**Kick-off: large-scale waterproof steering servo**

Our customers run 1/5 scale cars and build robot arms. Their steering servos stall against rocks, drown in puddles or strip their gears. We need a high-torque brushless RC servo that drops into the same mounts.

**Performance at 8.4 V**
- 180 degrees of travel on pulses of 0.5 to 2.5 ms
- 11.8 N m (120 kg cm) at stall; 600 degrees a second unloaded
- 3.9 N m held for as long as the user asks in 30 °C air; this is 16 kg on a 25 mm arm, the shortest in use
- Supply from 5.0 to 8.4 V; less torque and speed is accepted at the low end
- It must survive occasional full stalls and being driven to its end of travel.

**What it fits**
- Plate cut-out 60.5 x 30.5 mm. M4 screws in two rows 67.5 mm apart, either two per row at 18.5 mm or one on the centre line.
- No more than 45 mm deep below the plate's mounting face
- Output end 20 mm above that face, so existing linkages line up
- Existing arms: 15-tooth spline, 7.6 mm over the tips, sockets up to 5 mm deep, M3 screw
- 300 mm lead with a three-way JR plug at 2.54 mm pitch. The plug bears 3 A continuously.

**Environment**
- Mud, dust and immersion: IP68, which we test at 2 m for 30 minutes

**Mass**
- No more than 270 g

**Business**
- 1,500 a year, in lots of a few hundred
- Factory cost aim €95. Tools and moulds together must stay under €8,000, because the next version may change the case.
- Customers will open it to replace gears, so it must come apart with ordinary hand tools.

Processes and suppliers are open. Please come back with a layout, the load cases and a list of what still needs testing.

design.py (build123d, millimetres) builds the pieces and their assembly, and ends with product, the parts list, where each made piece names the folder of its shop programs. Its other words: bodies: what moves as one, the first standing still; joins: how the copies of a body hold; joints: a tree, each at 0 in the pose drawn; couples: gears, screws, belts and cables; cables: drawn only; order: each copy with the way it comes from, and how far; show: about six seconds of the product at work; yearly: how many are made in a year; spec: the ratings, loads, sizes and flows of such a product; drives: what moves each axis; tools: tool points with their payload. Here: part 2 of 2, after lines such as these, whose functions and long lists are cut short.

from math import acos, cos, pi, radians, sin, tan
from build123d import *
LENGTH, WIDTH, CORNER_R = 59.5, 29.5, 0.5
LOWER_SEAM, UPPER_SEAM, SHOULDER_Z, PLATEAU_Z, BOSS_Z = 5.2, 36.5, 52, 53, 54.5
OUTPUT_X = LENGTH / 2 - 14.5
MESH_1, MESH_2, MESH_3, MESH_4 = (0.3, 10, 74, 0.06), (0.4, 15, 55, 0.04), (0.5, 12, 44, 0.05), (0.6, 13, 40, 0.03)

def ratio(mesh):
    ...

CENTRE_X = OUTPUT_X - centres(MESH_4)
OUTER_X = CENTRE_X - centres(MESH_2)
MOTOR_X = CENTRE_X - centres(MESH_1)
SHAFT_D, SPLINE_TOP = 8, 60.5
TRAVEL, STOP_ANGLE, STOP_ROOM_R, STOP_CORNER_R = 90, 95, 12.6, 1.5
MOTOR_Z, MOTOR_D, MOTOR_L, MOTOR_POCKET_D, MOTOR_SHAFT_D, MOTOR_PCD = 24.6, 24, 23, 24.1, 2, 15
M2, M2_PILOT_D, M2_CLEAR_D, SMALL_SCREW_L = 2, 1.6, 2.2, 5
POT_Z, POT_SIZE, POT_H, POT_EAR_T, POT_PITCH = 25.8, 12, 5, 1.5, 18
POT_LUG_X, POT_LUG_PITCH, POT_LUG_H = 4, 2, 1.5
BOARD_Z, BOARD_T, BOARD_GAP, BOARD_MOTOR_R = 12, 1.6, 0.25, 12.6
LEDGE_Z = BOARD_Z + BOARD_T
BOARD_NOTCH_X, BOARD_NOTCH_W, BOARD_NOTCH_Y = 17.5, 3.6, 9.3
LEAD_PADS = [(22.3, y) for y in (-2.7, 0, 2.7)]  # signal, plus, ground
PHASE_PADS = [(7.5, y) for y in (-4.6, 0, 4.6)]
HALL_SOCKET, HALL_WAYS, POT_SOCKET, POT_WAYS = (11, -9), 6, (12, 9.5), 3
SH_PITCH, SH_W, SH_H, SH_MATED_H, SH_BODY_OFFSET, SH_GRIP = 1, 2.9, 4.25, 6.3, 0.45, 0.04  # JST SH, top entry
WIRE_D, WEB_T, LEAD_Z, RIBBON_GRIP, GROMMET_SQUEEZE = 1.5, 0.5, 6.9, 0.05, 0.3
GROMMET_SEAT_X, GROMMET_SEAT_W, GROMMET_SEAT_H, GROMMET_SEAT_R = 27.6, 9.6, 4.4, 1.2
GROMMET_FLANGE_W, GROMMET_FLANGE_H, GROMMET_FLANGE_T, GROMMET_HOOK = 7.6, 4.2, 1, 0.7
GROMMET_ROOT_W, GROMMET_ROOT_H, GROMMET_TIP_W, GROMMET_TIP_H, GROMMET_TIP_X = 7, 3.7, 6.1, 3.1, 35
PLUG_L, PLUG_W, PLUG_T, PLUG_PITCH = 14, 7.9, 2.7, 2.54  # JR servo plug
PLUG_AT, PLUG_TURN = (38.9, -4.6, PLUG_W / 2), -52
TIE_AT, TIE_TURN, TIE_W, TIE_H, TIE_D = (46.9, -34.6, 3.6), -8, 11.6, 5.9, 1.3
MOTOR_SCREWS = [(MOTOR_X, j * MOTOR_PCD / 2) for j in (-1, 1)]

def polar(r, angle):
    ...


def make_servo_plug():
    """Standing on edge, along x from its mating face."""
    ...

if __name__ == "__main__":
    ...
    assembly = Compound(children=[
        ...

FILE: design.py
        Location(PLUG_AT, (0, 0, PLUG_TURN)) * make_servo_plug(),  # Servo plug-1
    ])


# Wiring

def wire(d, finish, points, start, end):
    """A wire through points, heading along start and end at its two ends."""
    ways = [Vector(start), *((Vector(b) - Vector(p)).normalized() * (Vector(p) - Vector(a)).length
                             + (Vector(p) - Vector(a)).normalized() * (Vector(b) - Vector(p)).length
                             for a, p, b in zip(points, points[1:], points[2:])), Vector(end)]
    return {"d": d, "finish": finish, "through": [["case", list(p), list(way.normalized())] for p, way in zip(points, ways)]}


def loop(centre, r, first, last, z):
    """Five points on a level arc, from one angle to another."""
    arc = [polar(r, radians(first + (last - first) * k / 4)) for k in range(5)]
    return [(centre[0] + x, centre[1] + y, z) for x, y in arc]


# The middle wire of the 300 mm lead, which is folded double and coiled on edge
FRONT_LOOP, BACK_LOOP, FRONT_R, BACK_R = (48.1, -47.3), (41.5, -20.6), 6.5, 4.8
FLOOR_Z, BACK_Z = 1.5 * WIRE_D, 6.6
WAIST = [(TIE_AT[0] + k * WIRE_D, TIE_AT[1] - k * WIRE_D * 0.14, TIE_AT[2]) for k in (-2.7, -1.7, -0.7, 0.7, 1.7, 2.7)]
PLUG_WAY = Vector(polar(1, radians(PLUG_TURN)))
PLUG_REAR = Vector(PLUG_AT) + PLUG_WAY * PLUG_L
COIL = [(46.3, -6.3, 6.1), (49.4, -12.3, 5.5), (50.7, -19, 4.8), (50.8, -27, 4.1), WAIST[5], (52.9, -41, 2.7),
        *loop(FRONT_LOOP, FRONT_R, 10, -185, FLOOR_Z), (42.3, -40.5, 2.7), WAIST[0], (38.6, -28.3, 5.2),
        *loop(BACK_LOOP, BACK_R, 195, 10, BACK_Z), (47.2, -28, 5.1), WAIST[3], (50, -41.4, 2.7),
        *loop(FRONT_LOOP, FRONT_R - 2 * WIRE_D, 10, -185, FLOOR_Z), (45.3, -40.7, 2.7), WAIST[2], (45.5, -27.7, 5.1),
        *loop(BACK_LOOP, BACK_R - WIRE_D, 10, 195, BACK_Z), (40, -27.6, 5.2), WAIST[1], (43.8, -40.6, 2.7),
        *loop(FRONT_LOOP, FRONT_R - WIRE_D, -185, 10, FLOOR_Z), (51.4, -41.2, 2.7), WAIST[4], (49.1, -27.5, 3.8), (49.1, -21, 3.9)]
TWIST = [((38.5, -0.2, 7), 35), ((42.5, -2, 6.7), 70)]


def lead(k, finish):
    """One wire of the ribbon, from its pad to the plug: k is 1 for orange, 0 for red, -1 for brown."""
    pad = (*LEAD_PADS[1 - k], BOARD_Z)
    through = [(x, -k * WIRE_D, LEAD_Z) for x in (GROMMET_SEAT_X - GROMMET_FLANGE_T, LENGTH / 2, GROMMET_TIP_X)]
    twist = [(x, y - k * WIRE_D * cos(radians(a)), z + k * WIRE_D * sin(radians(a))) for (x, y, z), a in TWIST]
    coil = [(x, y, z + k * WIRE_D) for x, y, z in COIL]
    run = wire(WIRE_D, finish, [pad, *through, *twist, *coil, tuple(PLUG_REAR + Vector(0, 0, k * PLUG_PITCH))], (0, 0, -1), -PLUG_WAY)
    for point in run["through"][1:4]:
        point[2] = [1, 0, 0]
    return run


MOTOR_LEAD_Z, POT_SAG, PHASE_D, SIGNAL_D = 4, 4, 1.3, 0.6


def motor_exit(angle):
    """A place on the motor's rear cap, and the way out of it."""
    x, y = polar(1, radians(angle))
    return (MOTOR_X + x * MOTOR_D / 2, y * MOTOR_D / 2, MOTOR_LEAD_Z), (x, y, 0)


def phase_wire(k, finish):
    start, way = motor_exit(12 * (k - 1))
    return wire(PHASE_D, finish, [start, (*PHASE_PADS[k], BOARD_Z)], way, (0, 0, 1))


def hall_wire(k, finish):
    start, way = motor_exit(-22 - 4 * k)
    x, y = HALL_SOCKET[0] + ((HALL_WAYS - 1) / 2 - k) * SH_PITCH, HALL_SOCKET[1]
    low = (x - 3.5, y + (HALL_WAYS - 1 - k) * SIGNAL_D, MOTOR_LEAD_Z - 1.8)
    run = wire(SIGNAL_D, finish, [start, low, (x, y, BOARD_Z - SH_MATED_H)], way, (0, 0, 1))
    run["through"][1][2] = [1, 0, 0]
    return run


def pot_wire(k, finish):
    lug = (OUTPUT_X + POT_LUG_X, k * POT_LUG_PITCH, POT_Z - POT_H - POT_LUG_H)
    notch, plug = (BOARD_NOTCH_X - k * SH_PITCH, BOARD_NOTCH_Y + 1), (POT_SOCKET[0] + k * SH_PITCH, POT_SOCKET[1])
    middle, half = (Vector(notch) + Vector(plug)) / 2, (Vector(notch) - Vector(plug)) / 2
    bight = [tuple(middle + half * cos(a) + Vector(0, 0, BOARD_Z - SH_MATED_H - min(half.length, POT_SAG) * sin(a)))
             for a in (n * pi / 4 for n in range(5))]
    run = wire(SIGNAL_D, finish, [lug, (*notch, LEDGE_Z + 0.5), *bight], (0, 0, -1), (0, 0, 1))
    for point in run["through"][1:3]:
        point[2] = [0, 0, -1]
    return run


def tie():
    """The twist tie round the coil's waist, with its curled end."""
    x, z, r = TIE_W / 2, TIE_H / 2, 1.6 * TIE_D
    corners = [(-x - 1.5, 2, 0), (-x, 0.5, 0), (-x, 0, z - r), (r - x, 0, z), (x - r, 0, z), (x, 0, z - r), (x, 0, r - z), (x - r, 0, -z),
               (r - x, 0, -z), (-x, -0.4, r - z), (-x - 1.3, -0.8, 0), (-x - 2.4, -1.2, -1.2), (-x - 1.3, -2, -2.2)]
    points = [tuple((Location(TIE_AT, (0, 0, TIE_TURN)) * Pos(corner)).position) for corner in corners]
    return wire(TIE_D, "white plastic", points, (1, -1, 0), (1, -0.5, 0))


def copies(name, count):
    return [f"{name}-{k + 1}" for k in range(count)]


def made(folder, material, finish):
    return {"folder": folder, "material": material, "finish": finish}


def put(names, way, travel):
    return {"put": names, "from": [0, 0, way], "travel": travel}


def hinge(name, body, x):
    return {"name": name, "type": "hinge", "on": "case", "moves": body, "at": [x, 0, UPPER_SEAM], "axis": [0, 0, 1]}


ALLOY, BRASS, STAINLESS, BLACK = "aluminium 6061-T6", "brass C360", "stainless steel 303", "black anodised"
GEAR_STEEL, TOUGH_STEEL, PIN_STEEL = "case-hardening steel 16MnCr5", "alloy steel 42CrMo4", "bearing steel 100Cr6"
FULL_BEARING = "full-complement ball bearing 698, 8 x 19 x 6, open, greased, C0 1.5 kN"
MOTOR_OHMS = 0.17
MOTOR = f"brushless servo motor 24 x 23, 8.4 V, 3850 rpm/V, {MOTOR_OHMS} ohm, 50 W, class F, with Hall sensors and a 10 kohm winding thermistor"
POTENTIOMETER = "servo potentiometer 5 kohm, 220 degrees, flanged, 4 mm shaft with a split blade"

product = {
    "name": "Brushless servo, 120 kg cm",
    "yearly": 1500,
    "pieces": {
        # The hot-surface sign, ISO 7010 W017, is laser-marked on the top cover's plateau
        "Top cover": made("top_cover", ALLOY, BLACK),
        "Middle case": made("middle_case", ALLOY, BLACK),
        "Bottom cover": made("bottom_cover", ALLOY, BLACK),
        "Output gear": made("output_gear", GEAR_STEEL, "nickel"),
        "Third pinion": made("third_pinion", GEAR_STEEL, "steel"),
        "Third wheel": made("third_wheel", GEAR_STEEL, "steel"),
        "Second pinion": made("second_pinion", GEAR_STEEL, "steel"),
        "Second wheel": made("second_wheel", TOUGH_STEEL, "steel"),
        "First pinion": made("first_pinion", GEAR_STEEL, "steel"),
        "First wheel": made("first_wheel", TOUGH_STEEL, "steel"),
        "Motor pinion": made("motor_pinion", GEAR_STEEL, "steel"),
        "Centre pin": made("centre_pin", PIN_STEEL, "steel"),
        "Outer pin": made("outer_pin", PIN_STEEL, "steel"),
        "Centre bush": made("centre_bush", BRASS, "brass"),
        "Outer bush": made("outer_bush", BRASS, "brass"),
        "Dowel sleeve": made("dowel_sleeve", STAINLESS, "steel"),
        "Grommet": made("grommet", "rubber NBR", "black rubber"),
        "Insulator": made("insulator", "PET", "white plastic"),
        "Board": made("board", "FR4", "green plastic"),
        "Motor stator": {"bought": MOTOR, "finish": "steel", "material": "steel", "grams": 40, "threads": [
            {"male": False, "d": M2, "pitch": 0.4, "from": [0, y, 0], "to": [0, y, -2 * M2]} for _, y in MOTOR_SCREWS]},
        "Motor rotor": {"bought": MOTOR, "finish": "steel", "material": "steel", "grams": 9},
        "Potentiometer body": {"bought": POTENTIOMETER, "finish": "black plastic", "material": "PBT-GF30", "grams": 1.5},
        "Potentiometer shaft": {"bought": POTENTIOMETER, "finish": "steel", "material": STAINLESS, "grams": 1.5},
        "Lower bearing inner ring": {"bought": FULL_BEARING, "finish": "steel", "material": PIN_STEEL, "grams": 2.3},
        "Lower bearing outer ring": {"bought": FULL_BEARING, "finish": "steel", "material": PIN_STEEL, "grams": 5.2},
        "Upper bearing inner ring": {"bought": FULL_BEARING, "finish": "steel", "material": PIN_STEEL, "grams": 2.3},
        "Upper bearing outer ring": {"bought": FULL_BEARING, "finish": "steel", "material": PIN_STEEL, "grams": 5.2},
        "Centre shim": {"bought": "shim washer 4 x 6 x 0.2", "finish": "steel", "material": "spring steel", "grams": 0.03},
        "Outer shim": {"bought": "shim washer DIN 988 3 x 6 x 0.2", "finish": "steel", "material": "spring steel", "grams": 0.03},
        "Shaft seal": {"bought": "ORING 8x1"},
        "Case seal": {"bought": "O-ring 45 x 0.8 NBR 70", "finish": "black rubber", "material": "rubber NBR", "grams": 0.1},
        # Every screw is set with medium threadlocker; the eight that the weather reaches are A2 stainless
        "Top screw": {"bought": "ISO4762 M2.5x12", "finish": "blackened steel", "material": "stainless steel 304"},
        "Bottom screw": {"bought": "ISO4762 M2.5x8", "finish": "blackened steel", "material": "stainless steel 304"},
        "Motor screw": {"bought": "ISO4762 M2x6"},
        "Small screw": {"bought": "ISO7045 M2x5"},
        "Hall socket": {"bought": "JST BM06B-SRSS-TB socket, 1 A", "finish": "white plastic", "material": "PA6", "grams": 0.15},
        "Hall plug": {"bought": "JST SHR-06V-S plug, 1 A", "finish": "white plastic", "material": "PA6", "grams": 0.1},
        "Potentiometer socket": {"bought": "JST BM03B-SRSS-TB socket, 1 A", "finish": "white plastic", "material": "PA6", "grams": 0.1},
        "Potentiometer plug": {"bought": "JST SHR-03V-S plug, 1 A", "finish": "white plastic", "material": "PA6", "grams": 0.1},
        "Servo plug": {"bought": "JR servo plug, 3 ways at 2.54, on 300 mm of 20 AWG ribbon", "finish": "black plastic", "material": "PA6", "grams": 0.6},
    },
    "bodies": {
        "case": ["Middle case-1"],
        "output shaft": ["Output gear-1", "Lower bearing outer ring-1", "Upper bearing inner ring-1", "Potentiometer shaft-1"],
        "third gear": ["Third pinion-1", "Third wheel-1"],
        "second gear": ["Second pinion-1", "Second wheel-1"],
        "first gear": ["First pinion-1", "First wheel-1"],
        "rotor": ["Motor rotor-1", "Motor pinion-1"],
    },
    "joins": [
        ["Centre pin-1", "Middle case-1", "press"], ["Outer pin-1", "Middle case-1", "press"],
        ["Centre bush-1", "Top cover-1", "press"], ["Outer bush-1", "Top cover-1", "press"],
        ["First wheel-1", "First pinion-1", "glue"], ["Second wheel-1", "Second pinion-1", "glue"],
        ["Third wheel-1", "Third pinion-1", "glue"], ["Motor pinion-1", "Motor rotor-1", "glue"],
        ["Lower bearing outer ring-1", "Output gear-1", "press"], ["Upper bearing outer ring-1", "Top cover-1", "press"],
        ["Hall socket-1", "Board-1", "solder"], ["Potentiometer socket-1", "Board-1", "solder"],
        # The plugs are held by their contacts' springs and friction nubs, and pull out by hand
        ["Hall plug-1", "Hall socket-1", "press"], ["Potentiometer plug-1", "Potentiometer socket-1", "press"],
        ["Insulator-1", "Bottom cover-1", "glue"],
        # Screws hold motor and potentiometer; round them is only a peelable silicone sealant,
        # which keeps grease off the board and leads the motor's heat into the fins
        ["Motor stator-1", "Middle case-1", "glue"], ["Potentiometer body-1", "Middle case-1", "glue"],
    ],
    "joints": [
        # The range is the controller's; the finger meets its stops 5 degrees further on
        {**hinge("output", "output shaft", OUTPUT_X), "range": [-TRAVEL, TRAVEL]},
        hinge("third", "third gear", CENTRE_X),
        hinge("second", "second gear", OUTER_X),
        hinge("first", "first gear", CENTRE_X),
        hinge("motor", "rotor", MOTOR_X),
    ],
    "couples": [
        {"follows": "third", "drive": "output", "ratio": -ratio(MESH_4), "between": ["Third pinion-1", "Output gear-1"]},
        {"follows": "second", "drive": "third", "ratio": -ratio(MESH_3), "between": ["Second pinion-1", "Third wheel-1"]},
        {"follows": "first", "drive": "second", "ratio": -ratio(MESH_2), "between": ["First pinion-1", "Second wheel-1"]},
        {"follows": "motor", "drive": "first", "ratio": -ratio(MESH_1), "between": ["Motor pinion-1", "First wheel-1"]},
    ],
    # 306:1 at 76% efficiency when greased, with 0.05 ohm in lead and bridge; 30,600 rpm give 600 degrees a second at 8.4 V.
    # The controller's current limit is trimmed on the test stand to 11.8 N m: 20.5 A as a rule, and up to 24 A (60 N mm) for a stiff train.
    # On a lower supply the limit falls with it, to 8.8 N m at 6 V.
    # The rated torque takes 6.8 A: 8 W in the winding and 0.6 W in the bridge, which warm the case by about 45 K if held for good.
    "drives": [{"joint": "output", "by": ["Motor stator-1", "Motor rotor-1"], "rated": 3.9, "peak": 11.8, "speed": 600, "brake": False}],
    "tools": [{"on": "Output gear-1", "at": [OUTPUT_X, 0, SPLINE_TOP], "payload_kg": 16}],  # on a 25 mm arm, at rated torque
    # Rails: VBAT, 5.0 to 8.4 V from the host by the lead's red and brown wires (J1), feeds the bridge and its high-side drivers U3 to U5;
    # +3V3, 20 mA from the regulator U2, feeds the controller U1, the Hall sensors and the potentiometer.
    # Motor: bridge Q1 to Q6, switched in turn at 40 kHz with dead time, and three 20 AWG phase wires soldered into J2.
    # Hall sensors and winding thermistor: U1, six wires and a plug in J3.
    # Potentiometer: U1's converter, three wires and a plug in J4. Command: the orange wire to U1's timer;
    # centre and ends are calibrated over that wire, with the case shut.
    # On a spare, U1 finds them from the cover's two stops, at 2 A, when first powered, also with the case shut.
    # U1 reads the shunt R1, ends a stall after one second, and cuts back at 120 C in the winding or 100 C on the board (R2).
    # There is no brake, fan or stop button: the host removes power, and the fuse is the host's.
    # The bridge steps the supply down: on 8.4 V the lead carries 1.2 A to hold the rated torque, up to 7 A in a loaded stroke and 11 A at stall.
    # The JR plug bears 3 A for good and such peaks for a moment; U1 keeps the lead under 3 A rms over any 15 seconds.
    "cables": [
        lead(1, "#ffa41c plastic"), lead(0, "#e8231e plastic"), lead(-1, "#4a2420 plastic"), tie(),
        *[phase_wire(k, f"{colour} plastic") for k, colour in enumerate(("blue", "yellow", "red"))],
        *[hall_wire(k, f"{colour} plastic") for k, colour in enumerate(("grey", "blue", "green", "white", "black", "red"))],
        *[pot_wire(k - 1, f"{colour} plastic") for k, colour in enumerate(("black", "white", "red"))],
    ],
    "order": [
        put(["Middle case-1"], 1, 0),
        put(["Centre pin-1", "Outer pin-1"], 1, 18),
        put(["Potentiometer body-1", "Potentiometer shaft-1"], -1, 42),
        put(["Small screw-1", "Small screw-2"], -1, 32),
        {"group": "motor", "steps": [{"put": ["Motor stator-1", "Motor rotor-1"]}, put(["Motor pinion-1"], 1, 8)]},
        {"group": "board", "steps": [{"put": ["Board-1"]}, put(["Hall socket-1", "Potentiometer socket-1"], -1, 8), put(["Hall plug-1"], -1, 8)]},
        # Phase wires and lead are soldered on the bench, so motor and board go in together
        put(["@motor", "@board"], -1, 32),
        put(copies("Motor screw", 2), 1, 20),
        put(["Small screw-3", "Small screw-4"], -1, 18),
        put(["Potentiometer plug-1"], -1, 12),
        put(["Grommet-1"], -1, 10),
        put(["Centre shim-1", "Outer shim-1"], 1, 24),
        # The gears are greased, bore and teeth, and lowered one at a time
        {"group": "first gear", "steps": [{"put": ["First wheel-1"]}, put(["First pinion-1"], 1, 6)]},
        put(["@first gear"], 1, 24),
        {"group": "second gear", "steps": [{"put": ["Second wheel-1"]}, put(["Second pinion-1"], 1, 8)]},
        put(["@second gear"], 1, 22),
        put(["Centre shim-2"], 1, 20),
        # The potentiometer's blade stands clear of the post, and is turned to its centre, along x, before the gear covers it
        {"group": "output", "steps": [{"put": ["Output gear-1"]}, put(["Lower bearing inner ring-1", "Lower bearing outer ring-1"], -1, 8)]},
        put(["@output"], 1, 22),
        {"group": "third gear", "steps": [{"put": ["Third wheel-1"]}, put(["Third pinion-1"], -1, 8)]},
        put(["@third gear"], 1, 30),
        put(copies("Dowel sleeve", 4), 1, 8),
        put(["Case seal-1"], 1, 28),
        {"group": "top", "steps": [{"put": ["Top cover-1"]}, put(["Centre bush-1", "Outer bush-1"], -1, 18), put(["Shaft seal-1"], -1, 20),
                                   put(["Upper bearing inner ring-1", "Upper bearing outer ring-1"], -1, 18)]},
        put(["@top"], 1, 28),
        put(copies("Top screw", 4), 1, 26),
        {"group": "base", "steps": [{"put": ["Bottom cover-1"]}, put(["Insulator-1"], 1, 8), put(["Case seal-2"], 1, 5)]},
        put(["@base"], -1, 10),
        put(copies("Bottom screw", 4), -1, 14),
        put(["Servo plug-1"], 1, 12),
    ],
    "show": [
        {"move": {"output": TRAVEL}, "seconds": 1.2},
        {"move": {"output": -TRAVEL}, "seconds": 2},
        {"move": {"output": TRAVEL / 2}, "seconds": 1.2},
        {"move": {"output": -TRAVEL / 2}, "seconds": 0.8},
        {"move": {"output": 0}, "seconds": 0.8},
    ],
    "spec": {
        "grams": 212,
        "volts": 8.4,
        "ip": 68,
        "loads": [{"joint": "output", "newton_metres": 11.8},
                  {"on": "Output gear-1", "newtons": 470, "way": [0, 1, 0], "at": [OUTPUT_X, 0, SPLINE_TOP - 2]}],  # stall, on a 25 mm arm
    },
}
